**Kick-off: two-armed picking robot on wheels**

Our warehouse customers can't staff their evening order picking. They want a mobile robot with two arms and a camera. It drives to a shelf, picks single items and puts them into the order basket that it carries. We plan to build 30 a year.

**Where it works**
- Dry indoor halls with smooth floors and ramps of up to 5°.
- Aisles 1.4 m wide, driven one way, with 3 m free at their ends.
- Doors 850 mm wide and 2,100 mm high, and a goods lift 1.4 m deep.
- No more than 180 kg with the basket empty.
- People use the same aisles. From full speed, and also down the ramp, it must stop before it reaches someone ahead. Someone who is trapped must be freed even with a flat battery.

**What it must do**
- Pick from shelves between 0.8 and 1.8 m above the floor, with the hands reaching at least 500 mm past the robot's own side.
- Lift 5 kg in each hand, anywhere in its reach.
- Drive at 1.5 m/s.
- Work two hours between charges. The chargers on site are 48 V.

**What it must fit**
- The customers' order basket: 610 x 360 mm over the rim and 255 mm high, with two 8 mm drain holes 300 mm apart in its floor. It holds up to 15 kg and is lifted off by hand.
- Tools with the ISO 9409-1-50-4-M6 flange, on both arms.

This is a premium product. Buyers compare it with a year of wages, so function comes before the last saving in parts. We are a small robot builder with our own machine and sheet-metal shop. There is no money for steel moulds or casting dies, and two fitters assemble each machine.

# The design

**What the aisle does to the layout**

The basket, the arms' tower and a lidar with a free view ahead stand in a row, which makes a base about 1.2 m long. Even with rounded corners and the arms drawn in, such a base would sweep a circle about 1,350 mm across if it turned on the spot. In a 1.4 m aisle that leaves only 25 mm a side, too little among shelves. The upper body therefore turns on its own turntable, and the base only steers at the aisle's ends.

That leaves car steering or two driven wheels with castors. A castor's contact point swings sideways by its trail, and this tall machine can't spare any track. I take car steering: two hub motors behind, two free wheels in front. At 25° and a wheelbase of 868 mm, the rear axle's middle runs on a radius of about 868 / tan 25° = 1.86 m.

The track is 492 mm. At full lock a front tyre's edge stands about 312 mm from the middle, under a chassis pan that ends at 336, so little more track fits under the body.

**Reaching from 0.8 to 1.8 m**

The shoulders sit 233 mm ahead of the turntable's axis. A stretched arm puts the middle of its pads 756 mm from the shoulder. With a fixed shoulder at 1.3 m, the end shelves lie 500 mm off, which leaves √(756² − 500²) = 567 mm outward. That is 233 + 567 − 362 = 438 mm past the side, too little.

So the torso rides on a lift with 625 mm of travel, and the shoulders go from 1,070 to 1,695 mm. The worst shelf is then 270 mm off, and the hand reaches 233 + √(756² − 270²) − 362 = 577 mm past the side. With the turntable facing back, the lower stop leaves 100 mm between torso and basket rim, room for a hand (ISO 13854). A stop set by the lidar's roof alone would lie 84 mm lower and leave about 16 mm there, a pinch point that needs more than a software limit.

**Lift**

Torso, arms and two loads come to about 41 kg, or 400 N. To lift at 200 mm/s, a self-locking trapezoidal screw of 16 x 4 would have to turn at 3,000 rpm, and its thread would rub at about π x 14 mm x 50/s = 2.2 m/s, which soon wears out a nut. A 16 x 10 ball screw turns at 1,200 rpm and needs about 400 x 0.01 / (2π x 0.9) = 0.7 N m. The servo gives 1.27, and the drive is rated at 700 N.

A ball screw runs back, so it needs brakes. One is in the servo. A second, of 1.3 N m, sits on the screw itself and holds if the belt fails. A hexagon on the screw's top winds the lift by hand.

The column is a 6063 extrusion. Its rail seats and the bearing blocks' seats are milled in one set-up, so rails and screw run parallel. A 100 x 60 box tube stiffens it from behind, as far up as the rear housing hides it.

**Turntable and wheels**

A 210 mm crossed roller bearing carries the tower. The geared servo's 15 N m through 128 : 20 teeth gives 96 N m before losses, rated at 85. With both arms out on a 5° ramp, the tower asks about 20.

Loaded with 25 kg the robot weighs about 170 kg, and the ramp pulls with 170 x 9.81 x sin 5° = 145 N. The hub motors give 2 x 20 / 0.12 = 333 N. To steer at rest, each front tyre asks about 0.7 x 417 N x 0.025 m = 7 N m, against the servo's 30 for both.

**Arms from two cartridges**

Each joint is one cartridge: strain wave gear of 120 : 1, frameless motor, brake, two encoders and driver board round a hollow shaft. One size for all six joints would save parts. But the large gear and motor weigh 0.49 kg more than the small ones, and three of them at about 0.55 m would add 8 N m to shoulders that have none to spare. So J1 to J3 are large and J4 to J6 small.

- **J1, J2:** the load's longest lever is 522 + √(98² + 234²) = 776 mm from J2 and about 790 from J1, so 5 kg asks 38 to 39 N m. With the arm's own weight I estimate 70. The gear allows 64 as a mean and 113 at peak.
- **J3:** about 37 N m against 64.
- **J4:** 49 N x 0.254 m = 12.5 N m, and about 3 for the wrist, against 16. That is too close for an estimate: the wrist's share must be worked out from its parts, and above 3.5 J4 needs a stronger drive.

The brakes hold 0.9 x 120 = 108 N m and 0.25 x 120 = 30 N m, just under the gears' peaks, so they slip before a gear is overloaded.

**Grippers**

Two parallelogram fingers keep their pads parallel over a 90 mm opening. A self-locking screw pulls a crosshead with 800 N. At mid-stroke each finger presses with 400 x 14.6 / (52 x cos 21°) = 120 N. At a friction of 0.5 the two pads hold about 120 N, against 49 N for 5 kg at rest.

**Making 30 a year without steel moulds**

- **Frame:** S235 square tube, sawn and welded. A jig is all the tooling it needs.
- **Pan, doors, rear housing:** 5052 sheet, laser-cut and folded where needed.
- **Shell and torso:** ABS, thermoformed. Their sides lean in so that they leave the tool.
- **Arm housings:** A356 sand castings, 14 a robot from five patterns, with 2 mm of stock where they are bored and faced.
- **Column and cover:** 6063 profiles, each needing its own extrusion die. Money for these two is still to be agreed.
- **Caps, head, palms:** sintered PA12, which takes snap fingers and undercuts without tooling.
- **Plates, hubs, rings:** 6061, laser-cut, turned or milled.

Bearings, rails, screw, reducers, motors, drives, sensors and battery are bought.

**Cables**

The turntable needs only ±180°, so a loose two-turn coil under its bore replaces a slip ring. The chain beside the column bends at 28 mm, so the trunk's power leads are split into 3.4 mm cores. In each arm, power, CAN and the stop line run from board to board through the hollow joints, with nothing outside to catch on a shelf.

**Assembly and service**

The frame is welded and coated, then gets wheels, pan, battery and drives. The shell goes down over them, followed by the turntable. The lift is built on the bench and stood on it. Cartridges are built singly and screwed into their housings. Each arm is built on the bench from its base outward, and bolted to the torso whole.

The battery slides out at the left side. Fuses and contactors lie under a hatch below the basket. For the drives in the base the shell is raised up the tower, through a 470 mm hole that clears the rear housing by 8.

**Check against the brief**

- **Door:** met; 724 wide and 1,833 high, and about 1,980 with the head fully raised.
- **Goods lift:** length met; 1,242 long, fingertips to basket. To drive in, it needs a shorter scanner field. To back out, it needs a scanner or safety edge at the rear, which isn't in the model yet.
- **Mass:** met by estimate, 145 kg; to be weighed.
- **Aisle ends:** met; the outer front corner sweeps a radius of about 2.4 m. In the aisle, hanging arms would sweep about 670 mm, 30 short of the shelves. How far to draw them in has to be worked out.
- **Shelves and reach:** met in geometry, 577 mm past the side, and at least 514 with the wider base.
- **5 kg anywhere:** missed. At full reach it is for short times only; without a time limit an arm holds about 4 kg there. Turned sideways at full height and reach with 5 kg a hand, the robot would tip on about 7°. The computer refuses anything under 10°, which leaves about 1.5 kg a hand. This is the price of the narrow track. J1 and J2 need a gear and motor that hold 70 N m without a time limit. The base needs a wider track and ballast low down, to be worked out for 10° with 5 kg a hand; the door leaves 126 mm, less the room to steer through it, and the mass limit 35 kg by estimate, the stronger drives' added weight included.
- **Speed:** met; 720°/s on a 240 mm tyre is 1.5 m/s. That holds for driving ahead with the arms drawn in; otherwise the computer allows 0.3 m/s. At a ramp's foot the robot must go at half speed, for the scanner's sake.
- **Ramp:** met, 333 N against 145.
- **Stopping for people:** to be tested. I estimate up to 2.1 m down the ramp, and the scanner's measuring error can take another 0.1 m. The field is therefore set to 2.8 m ahead of the bumper, the most that the scanner's 3 m allow from its place behind it. The heavier base's stop must be worked out with that base, and may take 2.7 m at most.
- **Freeing someone:** to be tested. The brake release has its own buffer, and the lift is wound by hand.
- **Two hours, 48 V:** the nominal voltage is met. Whether the chargers end at 54.8 V, for 15 full cells, and have a fitting plug must be asked on site. The time is to be tested: 48 V x 20 Ah = 960 Wh allows 480 W on average.
- **Basket:** met; two 6 mm pegs stand in its drain holes, and it lifts off. Full, it bends the lid behind its last screws with 80 N x 74 mm / (492 x 2² / 6 mm³) = 18 N/mm², against 193 at yield.
- **Tool flange:** met on both arms: four M6 on 50 mm, spigot 63, recess 31.5, pin 6.
- **Cost:** not costed.

Other weak spots:
- The tyres are the only springs. Whether all four stay loaded on a ramp met askew needs a sum.
- The scanner looks ahead about 150 mm above the floor. At a ramp's foot it meets the slope after 150 / tan 5° = 1.7 m, or 1.5 m ahead of the bumper, and the 2.8 m field would stop the robot there. At half speed the stop takes at most 2.1 / 2 = 1.05 m, so with the measuring error a field of 1.2 m is enough. The safe switching between these two fields and the goods lift's is still to be worked out.
- The column leaves the head 17° of pan each way until the lift raises it over the top. The camera's view of both hands at each shelf is to be drawn before release.
- The arm harness twists hard over ±360° and is a wearing part. A life test must set when it is changed.

The model that follows doesn't yet have the stronger drives for J1 and J2, the wider track, the ballast or the guard at the rear, and they hold up its release.

design.py (build123d, millimetres) builds the pieces and their assembly, and ends with product, the parts list, where each made piece names the folder of its shop programs. Part 1 of 6:

FILE: design.py
"""Dual-arm wheeled mobile manipulator: steered base, turntable, lift column, torso, camera head, two six-axis arms with grippers."""
import math
from collections import defaultdict
from functools import cache
from types import SimpleNamespace as Sizes

from build123d import *


# ---------------------------------------------------------------- wheels and steering
TYRE_D, TYRE_W, RIM_D, TRACK, WHEELBASE = 240, 62, 164, 492, 868
AXLE_Y, AXLE_Z = WHEELBASE / 2, TYRE_D / 2
RIM_FLANGE, RIM_RIBS = (172, 3), 12  # flanges keep a tyre on its rim, and ribs drive it
AXLE_D, AXLE_FLATS, AXLE_SEAT = 16, 13, 48  # the seat lies this far inside the tyre's middle
KINGPIN_X, KINGPIN_D, BUSH_D, BUSH_L, BUSH_FLANGE, KNUCKLE_D, KNUCKLE_W = 180, 20, 26, 20, 3, 45, 36
STUB_D, STUB_FLATS, LEVER_T, LEVER_L, LEVER_IN, ROD_T, WASHER_T, KINGPIN_PLAY = 18, 14, 12, 100, 14, 12, 2, 0.6  # Ackermann trapezoid
LEVER_W, LEVER_TAIL, LEVER_FIT, PINCH_Y, SLIT_W, SLIT_END = 36, 26, 0.04, -17, 2, 16  # each lever is slit, and a screw across the slit clamps it on its flats
# ---------------------------------------------------------------- frame and chassis pan
TUBE, BEAM, TUBE_WALL, RAIL_X, RAIL_END, BAY_Y, BAY_HALF = 30, 40, 3, 135, 560, 200, 255
PAN_TOP, PAN_T, PAN_R, PAN_X, PAN_Y, PAN_CORNER, RIM_Z = 335, 3, 4, 336, 582, 76, 291
SKIRT_Z, SKIRT_TOP, SKIRT_LOW, APRON_X, APRON_SEAM, HATCH_Y, HATCH_Z = 176, 345, 290, 168, 138, 176, 304
BUMPER_Z, BUMPER_X, BUMPER_W, BUMPER_H, EDGE_W = 205, 282, 30, 20, 30  # the front half of the bar is a safety edge
EDGE_RAIL, EDGE_SCREWS, EDGE_LEAD_X = 7, (-190, -60, 60, 190), 85
SCANNER, SCANNER_SCREW_X, SCANNER_EAR = (80, 80, 78), 52, 3  # under the front beam, it looks ahead between the wheels at shin height
FRAME_TOP, LOW_RAIL_TOP = PAN_TOP - PAN_T, BUMPER_Z + BUMPER_H / 2
BEAM_TOP, BOSS_LOW, BOSS_L = LOW_RAIL_TOP + BEAM, 165, 102
LEVER_Z = BOSS_LOW + BOSS_L + BUSH_FLANGE + KINGPIN_PLAY
DOOR_T, DOOR_LOW, DOOR_TOP, HANDLE_Y, HANDLE_Z, HANDLE_PITCH = 2, 182, 235, 152, 226, 64
BATTERY, TRAY_T = (420, 320, 110), 3
REAR_PANEL, REAR_PANEL_Z = {"Main switch": 60, "Charging socket": -60}, 275
PAN_SCREWS = [(x, y) for x in (-RAIL_X, RAIL_X) for y in (-520, -300, 300, 520)]
DOOR_SCREWS = [(y, 319) for y in (-205, 205)]
STEER_BOLTS = [(x, y) for x in (-38, 38) for y in (-38, 38)]
TRAY_SCREWS = [(x, y) for x in (-225, 225) for y in (-BAY_Y, BAY_Y)]
BATTERY_SCREWS = [(x, y) for x in (-222, 222) for y in (-100, 100)]
BATTERY_FOOT, BATTERY_KEY, BATTERY_GUIDE_T = (232, 115), (218, 40, 60), 6  # the pack slides in from the left, to a stop whose tooth fits only one end
BATTERY_GUIDE_SCREWS = [(x, y) for x in (-150, 150) for y in (-172, 172)]
# ---------------------------------------------------------------- shell, lidar, basket
SHELL_X, SHELL_Y, SHELL_R, SHELL_T, SHELL_LOW, CREASE_Z, DECK_Z = 362, 601, 100, 2.6, 335, 426, 520
SHELL_DRAFT, SHELL_EDGE = 4.2, 16  # the skirt leans in by this much, and the edges have this radius
DECK_INSET, DECK_R, FACET_Z, FACET_INSET = 63, 58, 409, 70
END_FACET, SIDE_FACET = (91, 170), (166, 272)  # half widths below and above
BASKET_FEET, FOOT_PAD = [(x, y) for x in (-195, 195) for y in (333, 544)], (20, 3)  # rubber, under the corners of the basket's floor
BASKET_PEG_X, BASKET_PEG, BASKET_DRAIN = 150, (6, 16), 8  # two pegs stand in drain holes of its floor
FRONT_POSTS = [(s * x, y) for s in (-1, 1) for x, y in ((180, -480), (100, -355))]  # round the lidar
REAR_POSTS = [(x, y) for x in (-232, 232) for y in (360, 470)]  # under the basket
POST_D, DECK_PAD, GLUE_LINE = 16, (44, 6), 0.1  # slim posts give way as the shell grows with heat
LID_Y, LID, LID_OPENING, LID_T, GASKET_T, GASKET_SQUEEZED = 415, (246, 96), (210, 80), 2, 1, 0.85  # half sizes of the hatch over fuses, contactors and relays, under the basket
LID_TAIL = (212, 558)  # the lid runs on, so wide and so far, to carry the basket's rear feet
LIGHT_Z, FRONT_LIGHT, SIDE_LIGHT, LIGHT_H = 381, 136, 182, 14
FRONT_DOTS, SIDE_DOTS = ((88, 12), (111, 7)), ((109, 12), (126, 7), (142, 7))  # distance from the middle, size
LIDAR_Y, LIDAR_D, LIDAR_H = -424, 98, 78
ROOF_X, ROOF_FRONT, ROOF_BACK, ROOF_WALL, ROOF_PLINTH, ROOF_H, ROOF_T = 82, -490, -328, 38, 36, 177, 18
ROOF_SCREWS = [(x, y) for x in (-62, 62) for y in (-460, -348)]
BASKET_Y, BASKET_LOW, BASKET_TOP, BASKET_H, BASKET_LIP = 432, (496, 276), (572, 322), 255, 17
# ---------------------------------------------------------------- turntable
TABLE_Y, TABLE_D, TABLE_SEAM, TABLE_TOP, TABLE_RIM, TABLE_FLOOR, TABLE_WEB = -35, 450, 548, 570, 5, 10, 12
FLOOR_R, WEB_R = 188, 172  # outside the screws of pillars and risers both rings are only as thick as their rims
# For work on drives and servos the shell's posts are unscrewed from below, and it is raised up the tower, 8 clear of the rear housing's corners. A flat seal hugs the turntable and covers the gap
DECK_HOLE, DECK_SEAL = TABLE_D + 20, (TABLE_D - 0.6, TABLE_D + 34)
SLEW_BORE, SLEW_D, SLEW_W, SLEW_INNER, SLEW_OUTER, SLEW_HOLES, SLEW_Z = 90, 210, 25, 112, 187, 12, DECK_Z + 8  # crossed roller ring RU148
RING_HOLE, TABLE_HOLE, SLEW_LAND = 150, 76, 140
DUCT_X, DUCT_FRONT, DUCT_BACK, DUCT_TOP, DUCT_WALL, DUCT_FLANGE, DUCT_SCREW_X = 31, (8, 22), 55, 630, 2, (100, 3), 44  # leads the cables past the lift's belt; y from the turntable's axis
MODULE, WHEEL_TEETH, PINION_TEETH, WHEEL_W, WHEEL_BORE, WHEEL_BOLTS, BACKLASH = 2, 128, 20, 15, 216, 234, 0.15
PINION_R, WHEEL_Z = MODULE * (WHEEL_TEETH + PINION_TEETH) / 2, TABLE_TOP - TABLE_WEB - WHEEL_W
TABLE_SERVO_FLANGE, TABLE_SERVO_BOLTS = 76, [(x, y) for x in (-32, 32) for y in (-32, 32)]  # the servo hangs ahead of the axis, screwed on from below
COIL_R, COIL_TURNS, COIL_PITCH, COIL_LANE = 75, 2, 30, 8.4  # under the bore the cables lie in a loose coil, which winds between radius 60 and 100 as the table turns
SADDLE, SADDLE_AT = (32, 16, 29), (-COIL_R, TABLE_Y + 80)
PILLARS = [(x, TABLE_Y + y) for x in (-RAIL_X, RAIL_X) for y in (-110, 110)]
CRUSH_D, CRUSH_PROUD, CRUSH_PLAY = 16, 5, 0.2  # under each pillar a sleeve in the top rail takes the screw's preload, and stands out below for its weld
SERVO_W, SERVO_PILOT, SERVO_BOLTS, SERVO_SHAFT = 60, 50, 70, 14  # 60 mm servo frame
# ---------------------------------------------------------------- lift column and rear housing
COLUMN_X, COLUMN_BACK, COLUMN_LIP, COLUMN_LOW, COLUMN_TOP, CAP_T = 68, -90, -140, 623, 1820, 12
COVER_Y, COVER_EDGE, COVER_FLAT, COVER_T, COVER_HOLE_Z, CAP_EDGE = -180, -171, 45, 3, 933, 3
GUIDE_X, GUIDE_SEAT, GUIDE_H, GUIDE_LOW, GUIDE_L, GUIDE_PITCH = 40, -118, 28, 670, 1108, 60  # size 15 rails
GUIDE_HOLES = [GUIDE_LOW + 14 + k * GUIDE_PITCH for k in range(19)]
WEB_Y, CHANNEL_X, COLUMN_STEP, COLUMN_CELL, DATUM_H, MILL_STOCK = -96, 30, -117, (34, -104, 52, -94), 3, 0.5  # rails and bearing blocks lie against faces milled in one set-up
BACKBONE, BACKBONE_Z, BACKBONE_X, BACKBONE_PITCH = (100, 60), (900, 1325), 20, 95  # a box behind the column, as far up as the housing hides it
BLOCK_PLAY = 0.16  # between a bearing block and the channel; its countersunk screws centre it
SCREW_Y, SCREW_D, SCREW_LEAD, JOURNAL, NUT_D, END_BLOCK_X, END_BLOCK_H, BUFFER_H = -125, 16, 10, 12, 28, CHANNEL_X - BLOCK_PLAY / 2, 40, 12
SCREW_BRAKE_D, SCREW_BRAKE_L, SCREW_BRAKE_BORE, SCREW_BRAKE_BOLTS, BRAKE_STEP, BRAKE_LEAD_AT = 56, 14.5, 8, 50, 19, (25, -101.5, 870)  # on the screw itself: it holds without belt and motor
FLOAT_PLAY, FLOAT_ROOM = 0.02, 1  # the top bearing's outer ring slides in its seat, and has this room each way
HAND_DRIVE, HAND_DRIVE_HOLE = (6, 9), 14  # a hexagon on the screw's top, under a plug: 3.3 N m wind the lift through both brakes, without power
CARRIAGE_X, CARRIAGE_T, CARRIAGE_LOW, CARRIAGE_TOP, RUNNERS, NUT_Z = 85, 15, 1425, 1618, (1460, 1583), 1510
CARRIAGE_BACK, WING_T, WING_L, WING_SCREWS = GUIDE_SEAT - GUIDE_H, 15, 40, (1450, 1520, 1570)
FOOT_T, RISER_X, RISER_W, RISER_SCREWS = 15, 80, 20, (-160, -60, 20)
BELT_C, BELT_Z, PULLEY_TEETH, MOTOR_PLATE_T, SLOT_W, SLOT_TRAVEL, SHAFT_FLAT = 75, 586, 20, 10, 6, 4, 1  # the motor slides in slots to tighten the belt
PULLEY_KEYS = {10: (3, 1.2), SERVO_SHAFT: (5, 2)}  # by shaft: the width of its DIN 6885 key, and how far that stands out
FOOT_X, FOOT_FRONT, FOOT_SHOULDER, FOOT_TOP, FOOT_WALL, FOOT_SCREW_X, FOOT_SCREW_Z = 96, -205, 624, 646, 3, 85, 586
BRACE_X, BRACE_T, BRACE_TOP, BRACE_SCREWS, SHELF_T = 57, 12, 1105, (700, 880, 1060), 10
COLUMN_PORTS = [(s * x, y) for s in (-1, 1) for x, y in ((GUIDE_X, -111), (59, -99))]
BLOCK_SCREWS = [(x, -160) for x in (-19, 19)] + [(x, -106) for x in (-21, 21)]
SWITCH_GAP, NUT_BLOCK_BACK, BLOCK_SCREW_X, BLOCK_SCREW_Z = 1, 21, 18, 32
HOOD_X, HOOD_BACK, HOOD_R, HOOD_T, HOOD_LOW, HOOD_KNEE, HOOD_TOP, HOOD_BROW = 170, 115, 55, 1.5, 571, 1152, 1335, -12
HOOD_SCREW_X, HOOD_SCREW_Z, HOOD_LUG_X, HOOD_LUG_Z, HOOD_LUG_W = 104, (COLUMN_LOW - FOOT_T / 2, BRACE_TOP + SHELF_T / 2), 80, 648, 16
BUTTON_Y, BUTTON_Z, STOP_Z = 0, (1223, 1179), 1030
SELECTOR_X = -60  # beside the stop button, a key switch chooses which brakes the lower push button opens
CHAIN_X, CHAIN_W, CHAIN_H, CHAIN_R, CHAIN_LOW, CHAIN_TOP, CHAIN_PITCH = 97, 46, 20, 28, 745, 1707, 25
TRUNK_X, TRUNK_HOLE, TRUNK_LOW, TRUNK_HIGH = 102, 24, CHAIN_LOW - 24, 1540  # where the cables enter and leave the chain
TRUNK_BLOCK, TRUNK_BLOCK_AT = (96, 24, 24, 7), (TRUNK_X - 2, 20)  # on the foot plate, the stiff cores from the base end, and the chain's thin ones begin
CHAIN_CORE, CHAIN_SIGNAL = 3.4, 3  # the chain bends them at 8 and 10 diameters
# ---------------------------------------------------------------- torso and head
SHOULDER_Y, SHOULDER_Z, TORSO_LOW, TORSO_TOP, TORSO_BACK, TORSO_R = -268, 1545, 1356, 1666, -198.5, 9
CHEST, FLANK, TORSO_SIDE = (374, 1500, 280), (373, 1515, 290), (189, 1640, 600)  # each bulges so far, at that height, with that radius
FLANK_ANGLE, COLLAR_X, SHOULDER_SLOPE, BLADE_X, BLADE_ANGLE = 25.5, 96, 25.5, 138, 34
TORSO_T, TORSO_DRAFT, TORSO_SEAM, ARM_HOLE, NECK_HOLE = 2.5, 3, 0.6, 94, 60
SPINE_Y, SPINE_T, SPINE_TOP, CHEEK_X, CHEEK_T, BASE_BOLTS = CARRIAGE_BACK - CARRIAGE_T - WING_L, 12, 1642, 130, 12, 110
TIE_T, TIE_Z, TIE_FRONT, TIE_WINDOW, TIE_SCREWS, TIE_BOLTS = 10, 50, -312, (85, -300, -233), (66, 104), (-25, 0, 25)  # two ties close spine and cheeks into a box
TORSO_POST_X, TORSO_POSTS, CHEST_RIB = 100, {"Upper": (1622, 112), "Lower": (1432, 122)}, (224, 16)  # height and length of each pair of posts
HAND_GAP = 100  # ISO 13854: left between the torso and the basket's rim at the lift's lower stop
LIFT_DOWN, LIFT_UP = math.ceil(DECK_Z + GASKET_SQUEEZED + LID_T + FOOT_PAD[1] + BASKET_H + HAND_GAP - TORSO_LOW), COLUMN_TOP - END_BLOCK_H - BUFFER_H - CARRIAGE_TOP
CARRIAGE_TOE, SWITCH_Z = COLUMN_LOW + END_BLOCK_H + BUFFER_H - LIFT_DOWN, NUT_Z + LIFT_DOWN + 15  # the switch sees the nut block 15 before the lower buffer
NECK_Y, NECK_D, NECK_PLATE_T, TILT_Z, HEAD_PITCH = -264, 100, 8, 1756, 14
HEAD_W, HEAD_H, HEAD_FRONT, HEAD_BACK, HEAD_WALL, WINDOW = 200, 68, -76, 62, 2.5, (158, 28)
# ---------------------------------------------------------------- arms
ARM_X, UPPER_ARM, FOREARM, WRIST = 255, 272, 250, 98
J1_SEAM, J1_END, J2_SEAM, UPPER_OFFSET, ELBOW_OFFSET, FORE_OFFSET, WRIST_SEAM = 65, 130, 61, 44, 42, 44, 46  # seams, from the crossing axes
LINK_D, LINK_BORE, BAND_W, BAND_T, SPIGOT_L, SPIGOT_BORE, SEAM_GAP, CAST_WALL, STOCK = 62, 54, 11, 1, 18, 44, 1, 4, 2
UPPER_NECK, ELBOW_NECK, FORE_NECK, CONE_L = 66, 55, 54, 32
WRIST_NECK_D, WRIST_BACK_D, WRIST_BACK, WRIST_END, SADDLE_GAP = 62.4, 63.4, 82, 98, 1.2
CHEEK_D, CHEEK_TIP = 67.6, 12
SADDLE_PLAY = 0.3  # left under the blunt edges of a wrist's cheeks and cap
# The two joint sizes. Along a joint, z = 0 is the seam and the output is at +z
LARGE = Sizes(name="Large", od=88, flange=80, bolts=73, holes=12, radial=6, can=66, stator=60, air=42, rotor=33, wave=50, boss=62, disc=50, face=22.5, circle=40, m=5, pin=(4, 10, 5), hub=78, top=27, side_m=4,
              flange_z=-15, seat_z=-18, head_z=-6.2, screw=20, ratio=120, rated=64, peak=113, speed=180, brake=0.9)
SMALL = Sizes(name="Small", od=68, flange=63, bolts=57, holes=8, radial=4, can=51, stator=40, air=26, rotor=17, wave=42, boss=44, disc=38, face=14, circle=33, m=3, pin=(3, 8, 4), hub=55, top=20, side_m=3,
              flange_z=-7, seat_z=-10, head_z=-3.2, screw=16, ratio=120, rated=16, peak=37, speed=220, brake=0.25)
RADIAL_Z, GEAR_Z, STACK_Z, STACK_L = 6.5, -15, -20, 16
CUP_D, CUP_Z, SPLINE_W = 51, (-14, 10), 7.5  # the size 20 component set: its cup, and the width of its circular spline
OUTPUT_SCREWS, OUTPUT_PIN, FLANGE_PIN = 6, 30, (3, 12, 3.5)  # on each side of a reducer a pilot centres, one diamond pin (diameter, length, shank) clocks, and the screws pass the torque
OUTPUT_PIN_PLAY = 0.03  # round the pin's head in the reducer's output
CAN_FLOOR, CAN_Z, BRAKE_Z, SHAFT_END, BOARD_Z, BOARD_T, THERMAL_T = -41, -47, -56, -59, -63, 1.6, 0.5
SENSOR_H, OUTPUT_RING, OUTPUT_RING_Z, MOTOR_TRACKS, RING_SKIRT = 0.9, (12, 16), (-61.5, -60), (20, 34), 0.6
MOTOR_RING_Z, MOTOR_SENSOR_R, OUTPUT_SENSOR_R = BOARD_Z + SENSOR_H + 0.4, 13.5, 8.2  # the tracks' poles are 1.5 long and are read across 0.4
SHAFT_D, SHAFT_BORE, BEARING_D, BEARING_W, CABLE_TUBE_D, CABLE_BORE, TUBE_FLANGE, TUBE_SEAT = 17, 14, 26, 5, 13, 10, 28, 13
REAR_SHOULDER = CAN_Z + BEARING_W  # the rear bearing locates the rotor: its outer ring is shut in between this shoulder and the brake
FRONT_LIP, FRONT_ROOM, FRONT_SEAT = 4, 0.3, BEARING_D + FLOAT_PLAY  # the front one's outer ring slides in the reducer's output, and has this room each way
FRONT_BEARING_Z = FRONT_LIP + FRONT_ROOM
SHAFT_NOSE = FRONT_BEARING_Z + BEARING_W
BOARD_D, BOARD_HOLE, BOARD_BOLTS, BOARD_SCREW_D, LEAD_R, LEAD_HOLE, MOTOR_LEAD, BRAKE_LEAD = 50, 11, 44, 2.7, 20.5, 4.6, 120, 240
TERMINAL_R, TERMINAL_H, TERMINALS = 18, 8, {"Plus": (3, 7, 265), "Minus": (4, 8, 152)}  # thread, diameter, angle: the two sizes keep the lugs from being swapped
LEAD_D, LEAD_H, LEAD_WAYS, LEAD_RUN = 3, 6, {"Plus": 75, "Minus": -16}, 17  # two leads leave each terminal side by side, so high and in this direction; the tube's lane lies so far on
RETAINER_Z, RETAINER_W, RETAINER_KNEE, LEAD_JAW, LEAD_PINCH, LINER_T = (2, 3.5), 5.4, (17, 212), (5, 9), 0.2, 0.5  # the jaws reach from and to there along the leads
SOCKETS, PLUG_H = {"neck": (10, 10), "tube": (16.6, 9.3), "teach": (3.8, 8.8)}, 7.3  # a board's signal sockets, and their height with the plug in
TOOL_Z, TOOL_SPIGOT, TOOL_STEP, TOOL_RECESS, TOOL_BOLTS, TOOL_PIN = 30, 63, 6.5, 31.5, 50, 6  # ISO 9409-1-50-4-M6; the pin's hole is H7
TEACH_Z, TEACH_LEAD_Z, TEACH_SEAT = 15, 17, (8, 3.5)
CAP_LIP, CAP_CATCH, CAP_PLAY, PRY_W, NECK_BLEND = 3.5, 0.35, 0.15, 6, 8
SEAT_T = 10  # the ring inside a housing that the reducer is screwed to
CAST_LIP, CAP_GROOVE = 5, (1, 3)  # the lip is cast so thick; a groove of this depth and width cuts its back to size
# ---------------------------------------------------------------- gripper: x across the fingers, z from the tool flange
COUPLING_T, COLLAR_L, PALM_DISC, PALM_NOSE, PALM_W, PALM_H, FINGER_W, FINGER_TIP = 8, 36, 48, 120, 68, 38, 18, 171
PIN_POCKET, KNOCK_OUT_D = (6.1, 5.2), 3  # the coupling shuts the flange's pin in, and a punch reaches it from behind
OUTER_PIVOT, INNER_PIVOT, FINGER_LINK, OPEN_ANGLE, OPENING, PAD_T, PIN_D = (24, 82), (11, 104), 52, 50, 90, 3, 3
LINK_T, BLADE_T, LINK_PLAY, JAW_WALL, FORK_PIN, PEGS = 5, 8, 0.2, 1.5, 4, (9, 23)  # each link is two plates with a pegged spacer, and the tip a blade between them
PIVOT_BORE, FORK_SLOT = PIN_D + 0.02, FORK_PIN + 0.2  # reamed, so that the pads stay parallel under load
PIVOT_PINS = {36: OUTER_PIVOT, 32: INNER_PIVOT}  # by length: each as long as the palm allows
LINK_Y = BLADE_T / 2 + LINK_PLAY
FORK_X, ACTUATOR_D, ACTUATOR_Z, GEAR_MOTOR_D, TOOL_SOCKET, ROD_END, PALM_BOLTS = 9.4, 20, (10, 62), 38, (10, 6), 44, 50
COLLAR_PLUG_D, COLLAR_PLUG_Z = 6, 24
GRIP_STROKE = 16  # the pads meet 0.5 before its end; the rest takes up the play and squeezes them
FORK_ANGLE = math.degrees(math.atan(GRIP_STROKE / 2 / (OUTER_PIVOT[0] - FORK_X)))
CROSSHEAD_Z = OUTER_PIVOT[1] + GRIP_STROKE / 2
# ---------------------------------------------------------------- screws: all go in with medium thread locker
PITCH = {2.5: 0.45, 3: 0.5, 4: 0.7, 5: 0.8, 6: 1, 8: 1.25}
CLEAR = {2.5: 2.9, 3: 3.4, 4: 4.5, 5: 5.5, 6: 6.6, 8: 9}
CAP_HEAD = {2.5: 4.5, 3: 5.5, 4: 7, 5: 8.5, 6: 10, 8: 13}
INSERT, CLINCH, RIVET_NUT_D, PANEL_HOLE, PANEL_NUT_T = {3: (4, 6), 4: (5, 8)}, {4: (5.4, 7.9), 5: (6.4, 8.7)}, 7, 22.25, 3  # inserts: hole, length; clinch nuts: hole, body
KEY = {2.5: 2, 3: 2.5, 4: 3, 5: 4, 6: 5, 8: 6}
EDGE_BREAK = 0.3  # on the cut edges that a hand meets
SUNK = 0.3  # countersunk heads lie this far under a round face
TIGHT, BAND_GRIP, STRETCH = 0.02, 1.2, 0.98  # the hole for a pressed pin or ring, and a band, are so much under size; a tyre is this share of its rim
X, Y, Z = Vector(1, 0, 0), Vector(0, 1, 0), Vector(0, 0, 1)
CUT = Mode.SUBTRACT


# ================================================================ modelling helpers
def outline(points):
    """A face through points (u, v). A third value breaks that corner: a chamfer if positive, a radius if negative; "arc" makes it the middle of an arc."""
    marks = []
    for k, (u, v, *how) in enumerate(points):
        here = Vector(u, v)
        if not how or not how[0] or how[0] == "arc":
            marks.append((here, how == ["arc"]))
            continue
        back, on = ((Vector(*points[i % len(points)][:2]) - here).normalized() for i in (k - 1, k + 1))
        half = math.acos(back.dot(on)) / 2
        reach = how[0] if how[0] > 0 else -how[0] / math.tan(half)
        middle = [(here + (back + on).normalized() * -how[0] * (1 / math.sin(half) - 1), True)] if how[0] < 0 else []
        marks += [(here + back * reach, False), *middle, (here + on * reach, False)]
    edges = []
    for k, (start, is_middle) in enumerate(marks):
        (after, via), (beyond, _) = marks[(k + 1) % len(marks)], marks[(k + 2) % len(marks)]
        if not is_middle and (after - start).length > 1e-6:
            edges.append(Edge.make_three_point_arc(start, after, beyond) if via else Edge.make_line(start, after))
    face = Face(Wire(edges))
    return face if face.normal_at().Z > 0 else -face


def both_sides(half):
    """The points of one half, and their mirror image across u = 0."""
    return [*half, *[(-u, *rest) for u, *rest in half[::-1] if u]]


def oblong(u0, v0, u1, v1, corner=0):
    return [(u0, v0, corner), (u1, v0, corner), (u1, v1, corner), (u0, v1, corner)]


def sleeve(bore, d, z0, z1, edge=0):
    return [(bore / 2, z0, edge if bore else 0), (d / 2, z0, edge), (d / 2, z1, edge), (bore / 2, z1, edge if bore else 0)]


def revolved(profile, plane=Plane.XY):
    return Solid.revolve(plane * (Plane.XZ * outline(profile)), 360, Axis(plane.origin, plane.z_dir))


def spin(piece, profile, plane=Plane.XY, mode=Mode.ADD):
    """Revolves a profile (r, z) about the plane's z. The first one is the piece's lathe profile."""
    vars(piece).setdefault("profile", outline(profile))
    revolve(plane * (Plane.XZ * outline(profile)), Axis(plane.origin, plane.z_dir), mode=mode)


def slab(points, start, end, along="z", mode=Mode.ADD):
    """Extrudes an outline, given in (x, y), (y, z) or (x, z), from start to end along the third axis."""
    plane, way = {"z": (Plane.XY, Z), "x": (Plane.YZ, X), "y": (Plane.XZ, Y)}[along]
    faces = [(plane * outline(each)).translate(way * start) for each in (points if isinstance(points[0], list) else [points])]
    extrude(faces, amount=end - start, dir=way, mode=mode)


def block(x0, x1, y0, y1, z0, z1, corner=0, mode=Mode.ADD):
    slab(oblong(x0, y0, x1, y1, corner), z0, z1, mode=mode)


def polar(r, angle):
    return r * math.cos(math.radians(angle)), r * math.sin(math.radians(angle))


def ring_of(d, n, z, start=None):
    """n points on a bolt circle."""
    return [(*polar(d / 2, (180 / n if start is None else start) + k * 360 / n), z) for k in range(n)]


def round_about(d, n, z, plane=Plane.XY, start=None):
    """Points on a cylinder, each with the direction to its axis."""
    return [(plane.from_local_coords(at), (plane.from_local_coords((0, 0, z)) - plane.from_local_coords(at)).normalized()) for at in ring_of(d, n, z, start)]


def pierce(piece, spots, way, profile, **hole):
    """Cuts one tool shape at each spot and notes the hole for the machines."""
    spots = [(Vector(at), Vector(way)) for at in spots] if way else spots
    tool = revolved(profile)
    add([Plane(at, z_dir=along).location * tool for at, along in spots], mode=CUT)
    vars(piece).setdefault("holes", []).extend(dict(hole, at=at, along=along) for at, along in spots)


def drill(piece, d, spots, way, depth, ream=False, blind=False):
    point = 0.3 * d if blind else 0
    pierce(piece, spots, way, [(0, -0.5), (d / 2, -0.5), (d / 2, depth), (0, depth + point)], d=d, depth=depth, ream=ream, blind=blind)


def clearance(piece, m, spots, way, depth, sink=None, bore=None):
    """Holes for screws of thread m. sink: countersunk for ISO 10642, the head that far under the face. bore: counterbored that deep."""
    r, head = CLEAR[m] / 2, 1.12 * m + (sink or 0)
    mouth = [(CAP_HEAD[m] / 2 + 0.25, -0.5), (CAP_HEAD[m] / 2 + 0.25, bore), (r, bore)] if bore else [(r, -0.5)] if sink is None else [(head, -0.5), (head, 0), (r, head - r)]
    pierce(piece, spots, way, [(0, -0.5), *mouth, (r, depth), (0, depth)], d=CLEAR[m], depth=depth, sink=None if sink is None else 2 * head, counterbore=bore and (CAP_HEAD[m] + 0.5, bore))


def tap(piece, m, spots, way, depth, through=False, pitch=None):
    """Tapped holes, coarse unless a pitch is given; a blind one is drilled two pitches deeper than its thread."""
    core, floor = (m - (pitch or PITCH[m])) / 2, depth + 2 * PITCH[m]
    end = [(0, depth)] if through else [(core, depth), (core, floor), (0, floor + 0.6 * core)]
    pierce(piece, spots, way, [(0, -0.5), (m / 2, -0.5), (m / 2, depth), *end], d=2 * core, depth=depth if through else floor, tap=m, pitch=pitch, tap_depth=depth, blind=not through)


def seat_inserts(piece, m, spots, way):
    """Holes for heat-set inserts, with room for the screw's tip."""
    d, length = INSERT[m]
    pierce(piece, spots, way, [(0, -0.5), (d / 2 - 0.02, -0.5), (d / 2 - 0.02, length), (m / 2 + 0.2, length), (m / 2 + 0.2, length + 4), (0, length + 4)], d=d, depth=length)


def seat_rivet_nuts(piece, spots, way):
    """Countersunk holes in a tube's wall."""
    r = RIVET_NUT_D / 2
    pierce(piece, spots, way, [(0, -0.5), (r + 1, -0.5), (r + 1, 0), (r, 1), (r, TUBE_WALL), (0, TUBE_WALL)], d=RIVET_NUT_D, depth=TUBE_WALL, sink=RIVET_NUT_D + 2)


def break_edges(piece, t, wanted=lambda edge: True):
    """Both edges of each cut through a sheet, round holes aside. The sheet as it was cut is kept as the piece's blank."""
    piece.blank = piece.part
    cuts = [face for face in piece.faces() if face.area < face.outer_wire().length * t / 2]
    chamfer([edge for face in cuts for edge in face.edges() if abs(edge.length - t) > 0.001 and not edge.is_closed and wanted(edge)], EDGE_BREAK)


def done(piece):
    part = piece.part
    part.holes, part.profile, part.blank = vars(piece).get("holes", []), vars(piece).get("profile"), vars(piece).get("blank")
    return part


def turned(profile):
    with BuildPart() as piece:
        spin(piece, profile)
    return done(piece)


def hull(planes):
    """The convex solid behind planes, each given as (point, outward normal)."""
    solid = Solid.make_box(6000, 6000, 6000, Plane((-3000, -3000, -3000)))
    for at, normal in planes:
        solid = solid.split(Plane(at, z_dir=normal), keep=Keep.BOTTOM)
    return solid


def through(a, b, c, outward):
    normal = (Vector(b) - Vector(a)).cross(Vector(c) - Vector(a)).normalized()
    return Vector(a), normal if normal.dot(Vector(outward)) > 0 else -normal


def gear_outline(teeth):
    """Involute teeth, 20 degrees, the first on +x."""
    pitch = MODULE * teeth / 2
    base, root, tip = pitch * math.cos(math.radians(20)), pitch - 1.25 * MODULE, pitch + MODULE
    involute = lambda r: math.tan(math.acos(base / r)) - math.acos(base / r)
    half = lambda r: math.degrees((math.pi * MODULE - BACKLASH) / 4 / pitch + involute(pitch) - involute(max(r, base)))
    low = max(root, base)
    flank = [*([(root,)] if low > root else []), (low,), ((low + tip) / 2, "arc"), (tip,)]
    return [(*polar(r, k * 360 / teeth + side * half(r)), *how) for k in range(teeth) for side in (-1, 1) for r, *how in flank[::-side]]


# ================================================================ standard parts
def make_screw(standard, m, length):
    tip = [(m / 2, -length, m / 10), (0, -length)]
    head, top = {"ISO4762": ([(0, m), (CAP_HEAD[m] / 2, m, m / 10), (CAP_HEAD[m] / 2, 0), (m / 2, 0)], m),
                 "ISO10642": ([(0, 0), (1.12 * m, 0), (m / 2, -0.62 * m)], 0),
                 "ISO7380": ([(0, 0.55 * m), (0.39 * m, 0.55 * m), (0.74 * m, 0.36 * m, "arc"), (0.95 * m, 0.08 * m), (0.95 * m, 0), (m / 2, 0)], 0.55 * m),
                 "ISO4026": ([(0, 0), (m / 2, 0)], 0)}[standard]
    key = KEY[m] * {"ISO4762": 1, "ISO4026": 0.65}.get(standard, 0.8)
    with BuildPart() as screw:
        spin(screw, head + tip)
        slab([polar(key / math.sqrt(3), 60 * k) for k in range(6)], top - 0.42 * m, top, mode=CUT)
    return screw.part


def make_pin(d, length):
    return turned(sleeve(0, d, 0, length, d / 10))


def make_diamond_pin(d, length, shank):
    """Above its shank it is relieved along x, and bears on two lands only."""
    with BuildPart() as pin:
        spin(pin, sleeve(0, d, 0, length, d / 10))
        slab([[(s * 0.38 * d, 0), (s * d / 6, d / 2), (s * d, d / 2), (s * d, -d / 2), (s * d / 6, -d / 2)] for s in (-1, 1)], shank, length, mode=CUT)
    return pin.part


def make_blanking_plug(hole, head, high):
    return turned([(0, -4), (hole / 2 + 0.04, -4, 0.5), (hole / 2 + 0.04, 0), (head / 2, 0), (head / 2, high, -0.6 * high), (0, high)])


def make_clinch_nut(m):
    shank, body = CLINCH[m]
    return turned([(m / 2, 2), (body / 2, 2), (body / 2, 0), (shank / 2, 0), (shank / 2, -0.9), (m / 2, -0.9)])


def make_rivet_nut():
    """At its length when set, without the collar that folds out behind the wall"""
    r = RIVET_NUT_D / 2
    return turned([(2.8, 0), (r + 1, 0), (r, -1), (r, -10, 0.4), (2.5, -10), (2.5, -4.5), (2.8, -4.5)])


def make_inner_ring(bore, d, width):
    return turned(sleeve(bore, bore + 0.32 * (d - bore), 0, width))


def make_outer_ring(bore, d, width):
    """With the balls and the shields."""
    gap, land = bore / 2 + 0.17 * (d - bore), d / 2 - 0.16 * (d - bore)
    return turned([(gap, 0.3), (land, 0.3), (land, 0), (d / 2, 0), (d / 2, width), (land, width), (land, width - 0.3), (gap, width - 0.3)])


def female(m, spots, way, depth):
    """The tapped holes of a bought unit."""
    return [{"male": False, "d": m, "pitch": PITCH[m], "from": list(at), "to": list(Vector(at) + way * depth)} for at in spots]


# ================================================================ arm joints: bought parts
def flange_pin(s, z):
    return -s.bolts / 2, 0, z


def flange_screws(s, z):
    """The neck leaves no room for two places of the circle."""
    return ring_of(s.bolts, s.holes, z)[1:-1]


def output_pin(s, z):
    return (*polar(s.circle / 2, OUTPUT_PIN), z)


def output_screws(s, z):
    return ring_of(s.circle, OUTPUT_SCREWS, z, 0)


def make_reducer_housing(s):
    """Circular spline and the outer ring of the crossed roller bearing. A spigot at the back centres the motor can."""
    groove, top, race, spigot = s.boss / 2 - 0.7, s.face - 3, s.disc / 2 + 0.1, s.stator / 2
    if s is LARGE:
        teeth, mouth, floor = CUP_D / 2 + 0.1, CUP_Z[0] - 0.1, CUP_Z[1] + 0.1
        back = [(spigot - 2, GEAR_Z), (spigot - 2, GEAR_Z - 3), (spigot, GEAR_Z - 3, 0.5)]
        room = [(race, floor), (teeth + 1, floor), (teeth + 1, mouth + SPLINE_W), (teeth, mouth + SPLINE_W), (teeth, mouth), (14.5, mouth)]
    else:
        cam = s.wave / 2 + 0.1
        back, room = [(spigot, GEAR_Z, 0.5)], [(race, 2.9), (14.5, 2.9), (14.5, -0.4), (cam, -0.4), (cam, -6.1), (14.5, -6.1)]
    with BuildPart() as case:
        spin(case, [(14.5, GEAR_Z), *back, (spigot, s.flange_z), (s.flange / 2, s.flange_z), (s.flange / 2, 0), (s.boss / 2, 0), (s.boss / 2, 2),
                    (groove, 2), (groove, 4.6), (s.boss / 2, 4.6), (s.boss / 2, top, 0.5), (race, top), *room])
        clearance(case, 3, flange_screws(s, 0), -Z, -s.flange_z)
        drill(case, 7.4, flange_screws(s, 0), -Z, -s.head_z)
        drill(case, FLANGE_PIN[0] + 0.01, [flange_pin(s, 0)], -Z, -s.flange_z)
    return case.part


def output_screw_length(s):
    return 2 * s.m + 6


def output_thread(s):
    return output_screw_length(s) - (s.top - s.face) + 0.7


def make_reducer_output(s):
    """Flexspline and the inner ring of the crossed roller bearing. Its seats are slip fits, so that no press bears on the rollers or the cup."""
    recess, cup, (mouth, floor) = TUBE_FLANGE / 2 + 0.05, CUP_D / 2, CUP_Z
    flexspline = [(16, 3), (16, floor - 0.5), (cup - 0.4, floor - 0.5), (cup - 0.4, mouth), (cup, mouth), (cup, floor), (s.disc / 2, floor)] if s is LARGE else [(s.disc / 2, 3)]
    with BuildPart() as disc:
        spin(disc, [(11.6, 3), *flexspline, (s.disc / 2, s.face, 0.4), (recess, s.face), (recess, TUBE_SEAT), (FRONT_SEAT / 2, TUBE_SEAT, 0.3), (FRONT_SEAT / 2, FRONT_LIP), (11.6, FRONT_LIP)])
        drill(disc, s.m, output_screws(s, s.face), -Z, output_thread(s))
        drill(disc, s.pin[0] + OUTPUT_PIN_PLAY, [output_pin(s, s.face)], -Z, s.pin[1] - s.pin[2] + 1)
    return disc.part


def make_wave_generator(s):
    bore, (low, high) = SHAFT_D / 2 + 0.02, (CUP_Z[0], CUP_Z[0] + SPLINE_W - 0.5) if s is LARGE else (-6, -0.5)
    return turned([(bore, GEAR_Z, 0.4), (14.4, GEAR_Z, 0.4), (14.4, low), (s.wave / 2, low), (s.wave / 2, high), (14.4, high), (14.4, 2.5, 0.4), (bore, 2.5, 0.4)])


def make_reducer_seal(s):
    """A lip ring that runs in the hub."""
    groove = s.boss / 2 - 0.7
    return turned([(groove, 2.1), (s.boss / 2 + 0.2, 2.1), (s.boss / 2 + 1.3, 2.8), (s.boss / 2 + 1.3, 3.6), (s.boss / 2 + 0.2, 4.5), (groove, 4.5)])


def winding_slots(s):
    inner, outer = s.air / 2 + 1.2, s.stator / 2 - 3
    return [[polar(inner, a - 8), polar(outer, a - 10), polar(outer, a + 10), polar(inner, a + 8)] for a in range(0, 360, 30)]


def make_stator_stack(s):
    with BuildPart() as stack:
        spin(stack, sleeve(s.air, s.stator - 0.04, STACK_Z - STACK_L, STACK_Z))
        slab(winding_slots(s), STACK_Z - STACK_L, STACK_Z, mode=CUT)
    return stack.part


def make_stator_winding(s):
    with BuildPart() as winding:
        slab(winding_slots(s), STACK_Z - STACK_L, STACK_Z)
        for z in (STACK_Z, STACK_Z - STACK_L - 4):
            spin(winding, sleeve(s.air + 1, s.stator - 5, z, z + 4, 0.5))
    return winding.part


def make_rotor(s):
    return turned(sleeve(s.rotor + 0.04, s.air - 1.2, STACK_Z - STACK_L, STACK_Z, 0.5))


def board_screws(z):
    return ring_of(BOARD_BOLTS, 3, z)


def lead_holes(z):
    return [(*polar(LEAD_R, a), z) for a in (MOTOR_LEAD, BRAKE_LEAD)]


def make_brake_body():
    with BuildPart() as brake:
        spin(brake, [(12, CAN_Z), (BOARD_D / 2, CAN_Z), (BOARD_D / 2, BRAKE_Z), (12, BRAKE_Z), (12, -51.1), (17.7, -51.1), (17.7, -49.4), (12, -49.4)])
        clearance(brake, 2.5, board_screws(CAN_Z), -Z, CAN_Z - BRAKE_Z)
        drill(brake, LEAD_HOLE, lead_holes(CAN_Z)[:1], -Z, CAN_Z - BRAKE_Z)
    return brake.part


def make_brake_disc():
    bore = SHAFT_D / 2 + 0.02
    return turned([(bore, CAN_Z), (9.9, CAN_Z), (9.9, -47.5), (11.5, -47.5), (11.5, -49.5), (17.5, -49.5), (17.5, -51), (11.5, -51), (11.5, -55), (bore, -55)])


def make_motor_encoder_ring():
    """The lip of its steel hub sits on the shaft's end, which sets the air gap. The hub's skirt stands between the tracks and the output's magnet."""
    bore, lip, skirt, outer = SHAFT_D / 2 + 0.02, SHAFT_BORE / 2 + 0.2, MOTOR_TRACKS[0] / 2 - RING_SKIRT, MOTOR_TRACKS[1] / 2
    return turned([(bore, -57.5), (outer, -57.5), (outer, MOTOR_RING_Z), (skirt, MOTOR_RING_Z), (skirt, SHAFT_END - 0.6), (lip, SHAFT_END - 0.6), (lip, SHAFT_END), (bore, SHAFT_END)])


def make_output_encoder_ring():
    """A weak magnet, screened by the skirt: 3 mT at the tracks' edge and under 1 at their sensor. Its own two sensors get 30 mT, and tell which of its turns the rotor is in."""
    return turned(sleeve(OUTPUT_RING[0] + 0.03, OUTPUT_RING[1], *OUTPUT_RING_Z))


def make_tube_liner():
    """Keeps the leads off the cable tube and the edge of the board's hole."""
    r, front, end = CABLE_BORE / 2 + 0.05, TUBE_SEAT + 1, BOARD_Z - BOARD_T - 0.2
    return turned([(r - LINER_T, end, 0.2), (r, end, 0.1), (r, front), (r + 2, front), (r + 2, front + LINER_T), (r - LINER_T, front + LINER_T, -0.5)])


def make_terminal(m, d):
    """With its screw, and the ring lugs of two leads under it."""
    with BuildPart() as post:
        spin(post, [(0, 0), (d / 2, 0), (d / 2, TERMINAL_H - 1.5), (0.9 * m, TERMINAL_H - 1.5), (0.9 * m, TERMINAL_H, 0.6), (0, TERMINAL_H)])
        slab([polar(0.4 * m, 60 * k) for k in range(6)], TERMINAL_H - 1.2, TERMINAL_H, mode=CUT)
    return post.part


REAR_SEAT = BEARING_D - TIGHT / 2


def motor_can(s):
    seat = REAR_SEAT / 2
    with BuildPart() as can:
        spin(can, [(s.stator / 2, s.flange_z, 0.5), (s.flange / 2 - 0.1, s.flange_z, 0.3), (s.flange / 2 - 0.1, s.seat_z, 0.4), (s.can / 2 - 0.02, s.seat_z), (s.can / 2 - 0.02, CAN_Z, 0.8),
                   (seat, CAN_Z, 0.4), (seat, REAR_SHOULDER), (11.6, REAR_SHOULDER), (11.6, CAN_FLOOR), (s.stator / 2 - 1.5, CAN_FLOOR),
                   (s.stator / 2 - 1.5, STACK_Z - STACK_L), (s.stator / 2, STACK_Z - STACK_L)])
        clearance(can, 3, [*flange_screws(s, s.flange_z), flange_pin(s, s.flange_z)], -Z, s.flange_z - s.seat_z)
        tap(can, 2.5, board_screws(CAN_Z), Z, CAN_FLOOR - CAN_Z, through=s is LARGE)
        drill(can, 5, lead_holes(CAN_Z)[:1], Z, CAN_FLOOR - CAN_Z)
        if s is SMALL:  # a window at the end turns, in which the winding's leads bend down
            drill(can, 7, round_about(s.can, 1, CAN_FLOOR + 0.5, start=MOTOR_LEAD), None, 8, blind=True)
    return done(can)


def rotor_shaft(s):
    r, seat, low = (SHAFT_D + TIGHT / 2) / 2, s.rotor / 2, STACK_Z - STACK_L
    middle = [(seat, STACK_Z), (seat, low, 0.4), (10, low), (10, REAR_SHOULDER), (r, REAR_SHOULDER)] if s is LARGE else [(r, STACK_Z)]
    collar = [(seat + 1.5, GEAR_Z, 0.3), (seat + 1.5, STACK_Z)] if s is SMALL else [(11, GEAR_Z), (11, STACK_Z + 2), (seat + 1.5, STACK_Z + 2, 0.3), (seat + 1.5, STACK_Z)]
    return turned([(SHAFT_BORE / 2, SHAFT_NOSE), (r, SHAFT_NOSE, 0.4), (r, GEAR_Z), *collar, *middle, (r, SHAFT_END, 0.7), (SHAFT_BORE / 2, SHAFT_END)])


def output_hub(s):
    skirt = s.boss / 2 + 1
    with BuildPart() as hub:
        spin(hub, [(skirt, SEAM_GAP, 0.5), (s.hub / 2 - 0.02, SEAM_GAP, 0.3), (s.hub / 2 - 0.02, s.top, 0.8), (11, s.top, 0.8), (11, s.face), (s.disc / 2 + 0.02, s.face),
                   (s.disc / 2 + 0.02, s.face - 2, 0.4), (skirt, s.face - 2)])
        clearance(hub, s.m, output_screws(s, s.top), -Z, s.top - s.face, sink=0)
        drill(hub, s.pin[0] - TIGHT, [output_pin(s, s.top)], -Z, s.top - s.face, ream=True)
        tap(hub, s.side_m, round_about(s.hub, s.radial, RADIAL_Z), None, s.hub / 2 - skirt + 0.3, through=True)
    return done(hub)


def make_large_motor_can():
    return motor_can(LARGE)


def make_small_motor_can():
    return motor_can(SMALL)


def make_large_rotor_shaft():
    return rotor_shaft(LARGE)


def make_small_rotor_shaft():
    return rotor_shaft(SMALL)


def make_large_hub():
    return output_hub(LARGE)


def make_small_hub():
    return output_hub(SMALL)

def make_cable_tube():
    """Turns with the output, and carries its encoder ring on a step at the far end. Its head keeps the front bearing; its flange seats in the reducer's output and holds it square."""
    head, r, step, (end, shoulder) = FRONT_SEAT / 2 - 0.015, CABLE_TUBE_D / 2, OUTPUT_RING[0] / 2, OUTPUT_RING_Z
    under = SHAFT_NOSE + FRONT_ROOM
    return turned([(CABLE_BORE / 2, TUBE_SEAT + 1, 0.8), (TUBE_FLANGE / 2, TUBE_SEAT + 1), (TUBE_FLANGE / 2, TUBE_SEAT), (head, TUBE_SEAT), (head, under, 0.3), (r, under), (r, shoulder), (step, shoulder),
                   (step, end, 0.2), (CABLE_BORE / 2, end)])


SHIELD_BORE = MOTOR_TRACKS[1] + 1


def make_encoder_shield():
    """Keeps the brake's dust from the encoders, carries the board, and takes its heat to the motor can and the housing."""
    seat = BOARD_Z + THERMAL_T
    with BuildPart() as shield:
        spin(shield, [(9.5, BRAKE_Z), (BOARD_D / 2, BRAKE_Z, 0.3), (BOARD_D / 2, seat, 0.3), (SHIELD_BORE / 2, seat), (SHIELD_BORE / 2, BRAKE_Z - 1), (9.5, BRAKE_Z - 1)])
        clearance(shield, 2.5, board_screws(BRAKE_Z), -Z, BRAKE_Z - seat)
        drill(shield, LEAD_HOLE, lead_holes(BRAKE_Z), -Z, BRAKE_Z - seat)
    return done(shield)


def make_thermal_pad():
    """Firm, insulating sheet between the shield and the board."""
    with BuildPart() as pad:
        spin(pad, sleeve(SHIELD_BORE, BOARD_D, 0, THERMAL_T))
        clearance(pad, 2.5, board_screws(THERMAL_T), -Z, THERMAL_T)
        drill(pad, LEAD_HOLE, lead_holes(THERMAL_T), -Z, THERMAL_T)
    return done(pad)


def make_driver_board():
    with BuildPart() as board:
        with BuildSketch():
            Circle(BOARD_D / 2)
            Circle(BOARD_HOLE / 2, mode=CUT)
            with PolarLocations(BOARD_BOLTS / 2, 3, start_angle=60):
                Circle(BOARD_SCREW_D / 2, mode=CUT)
        extrude(amount=BOARD_T)
    return board.part


def lead_plane(pole):
    """Where the leads leave a terminal: z runs along them, y away from the board."""
    way = Vector(*polar(1, LEAD_WAYS[pole]))
    return Plane((*polar(TERMINAL_R, TERMINALS[pole][2]), BOARD_Z - BOARD_T - LEAD_H), x_dir=way.cross(Z), z_dir=way)


def make_lead_retainer():
    """Stands on two of the board's screws. A collar steadies each terminal, and a jaw pinches its two leads, so that their twist and pull end before the lugs."""
    rear, (near, far), r = BOARD_Z - BOARD_T, LEAD_JAW, (LEAD_D - LEAD_PINCH) / 2
    under, over = (rear - z for z in RETAINER_Z)
    feet, posts = [at[:2] for at in board_screws(0)[1:]], {pole: polar(TERMINAL_R, angle) for pole, (_, _, angle) in TERMINALS.items()}
    way = [posts["Minus"], feet[0], polar(*RETAINER_KNEE), posts["Plus"], feet[1]]
    with BuildPart() as retainer:
        for start, end in zip(way, way[1:]):
            slab(capsule(start, end, RETAINER_W / 2), over, under)
        for at in feet:
            spin(retainer, sleeve(0, RETAINER_W + 0.4, over, rear), Plane((*at, 0)))
        for pole, (_, d, _) in TERMINALS.items():
            jaw = lead_plane(pole).offset(near)
            spin(retainer, sleeve(0, d + 4, rear - LEAD_H + LEAD_D / 2, under), Plane((*posts[pole], 0)))
            extrude(jaw * outline(both_sides([(LEAD_D + 1.5, RETAINER_Z[0] - LEAD_H), (LEAD_D + 1.5, LEAD_D, -1.5)])), amount=far - near, dir=jaw.z_dir)
            for window in (capsule((-LEAD_D / 2, 0), (LEAD_D / 2, 0), r), oblong(0.3 - r, 0, r - 0.3, LEAD_D)):
                extrude(jaw * outline(window), amount=far - near, dir=jaw.z_dir, mode=CUT)
            drill(retainer, d + 0.5, [(*posts[pole], under)], -Z, LEAD_H)
        clearance(retainer, 2.5, level(feet, rear), -Z, RETAINER_Z[1])
    return done(retainer)


def make_tool_flange():
    s, skirt, floor = SMALL, SMALL.boss / 2 + 1, SMALL.od / 2 - TEACH_SEAT[1]
    with BuildPart() as flange:
        spin(flange, [(skirt, SEAM_GAP, 0.5), (s.od / 2, SEAM_GAP, 0.3), (s.od / 2, TOOL_Z - TOOL_STEP, 0.3), (TOOL_SPIGOT / 2 - 0.02, TOOL_Z - TOOL_STEP), (TOOL_SPIGOT / 2 - 0.02, TOOL_Z, 1),
                      (TOOL_RECESS / 2, TOOL_Z, 1), (TOOL_RECESS / 2, TOOL_Z - 6.2), (10, TOOL_Z - 6.2), (10, s.face), (s.disc / 2 + 0.02, s.face), (s.disc / 2 + 0.02, s.face - 2, 0.4), (skirt, s.face - 2)])
        clearance(flange, s.m, output_screws(s, TOOL_Z), -Z, TOOL_Z - s.face, bore=10)
        drill(flange, s.pin[0] - TIGHT, [output_pin(s, s.face)], Z, s.pin[2] + 1, ream=True, blind=True)
        tap(flange, 6, ring_of(TOOL_BOLTS, 4, TOOL_Z), -Z, 10)
        drill(flange, TOOL_PIN, [(0, TOOL_BOLTS / 2, TOOL_Z)], -Z, 7, ream=True, blind=True)
        drill(flange, TEACH_SEAT[0], [(0, s.od / 2, TEACH_Z)], -Y, TEACH_SEAT[1])
        drill(flange, 3, [(0, floor, TEACH_LEAD_Z)], -Y, floor - 9)  # the teach button's lead leaves by the flat floor of its seat
    return done(flange)


def make_teach_button():
    return turned([(0, -3.3), (3.97, -3.3), (3.97, 0), (6, 0), (6, 1, 0.4), (4.4, 1), (4.4, 0.4), (3.8, 0.4), (3.8, 1.4, 0.4), (0, 1.4)])


# ================================================================ arm links: sand castings, bored at their ends
def drive_end(s):
    """Takes a joint's cartridge. In an end, z = 0 is the machined face and the casting lies at -z."""
    mouth, throat = s.flange / 2 - STOCK, s.can / 2 - STOCK
    return Sizes(kind="drive", s=s, bores=[(s.flange + 0.04, -s.seat_z), (s.can, 17 - s.seat_z)], steps=[], core=[(mouth, STOCK), (mouth, s.seat_z + STOCK + 1, -2.5), (throat, s.seat_z + STOCK), (throat, s.seat_z - SEAT_T)])


def socket_end(s):
    """Slides over a joint's hub."""
    return Sizes(kind="socket", s=s, bores=[(s.hub, s.top - SEAM_GAP)], steps=[(s.od - 2 * BAND_T, BAND_W)] if s is LARGE else [], core=[(s.hub / 2 - 2.5, STOCK)])


def spigot_end():
    """Goes into a link tube."""
    return Sizes(kind="spigot", bores=[], steps=[(LINK_BORE - 0.04, SPIGOT_L)], core=[(SPIGOT_BORE / 2, STOCK), (SPIGOT_BORE / 2, -SPIGOT_L - 2), (LINK_D / 2 - CAST_WALL, -SPIGOT_L - 8)])


def cap_end(bore):
    """A lip for a cap to snap behind. Its face, its bore and the groove at its back are cut in one set-up."""
    return Sizes(kind="cap", bores=[(bore, CAP_LIP + CAP_GROOVE[1])], steps=[], groove=bore + 2 * CAP_GROOVE[0], core=[(bore / 2 - STOCK, STOCK), (bore / 2 - STOCK, 0.2 - CAST_LIP)])


def dome(r, start, end_r, end):
    """An arc that leaves a barrel of radius r at z = start and reaches end_r at z = end."""
    radius = ((r - end_r) ** 2 + (start - end) ** 2) / (2 * (r - end_r))
    out, down = polar(radius, math.degrees(math.asin((start - end) / radius)) / 2)
    return [(r, start), (r - radius + out, start - down, "arc"), (end_r, end)]


def casting(front, skin, room, back, depth, neck, neck_d, neck_z, neck_l, blend=0):
    """A barrel along z, from its front end at z = 0 to its back at -depth, and a neck along +x. Outside and core are profiles about these two axes, with stock at the ends."""
    neck_plane, back_plane = Plane((neck_l, 0, -neck_z), x_dir=Z, z_dir=X), Plane((0, 0, -depth), x_dir=X, z_dir=-Z)
    stock = lambda r: [(0, STOCK), (r, STOCK)]
    flip = lambda points: [(r, -depth - z) for r, z in points[::-1]]
    return Sizes(blend=blend, ends=[(front, Plane.XY), (neck, neck_plane), *([(back, back_plane)] if back else [])],
                 outside=[([*stock(skin[0][0]), *skin, *(flip(stock(skin[-1][0])) if back else [])], Plane.XY), ([*stock(neck_d / 2), (neck_d / 2, -neck_l), (0, -neck_l)], neck_plane)],
                 core=[([(0, STOCK), *front.core, *room, *(flip([(0, STOCK), *back.core]) if back else [])], Plane.XY), ([(0, STOCK), *neck.core, (neck.core[-1][0], -neck_l), (0, -neck_l)], neck_plane)])


R_LARGE, R_ROOM, DOME_CAP_D, DOME_BORE = LARGE.od / 2, LARGE.od / 2 - CAST_WALL, 54, 46
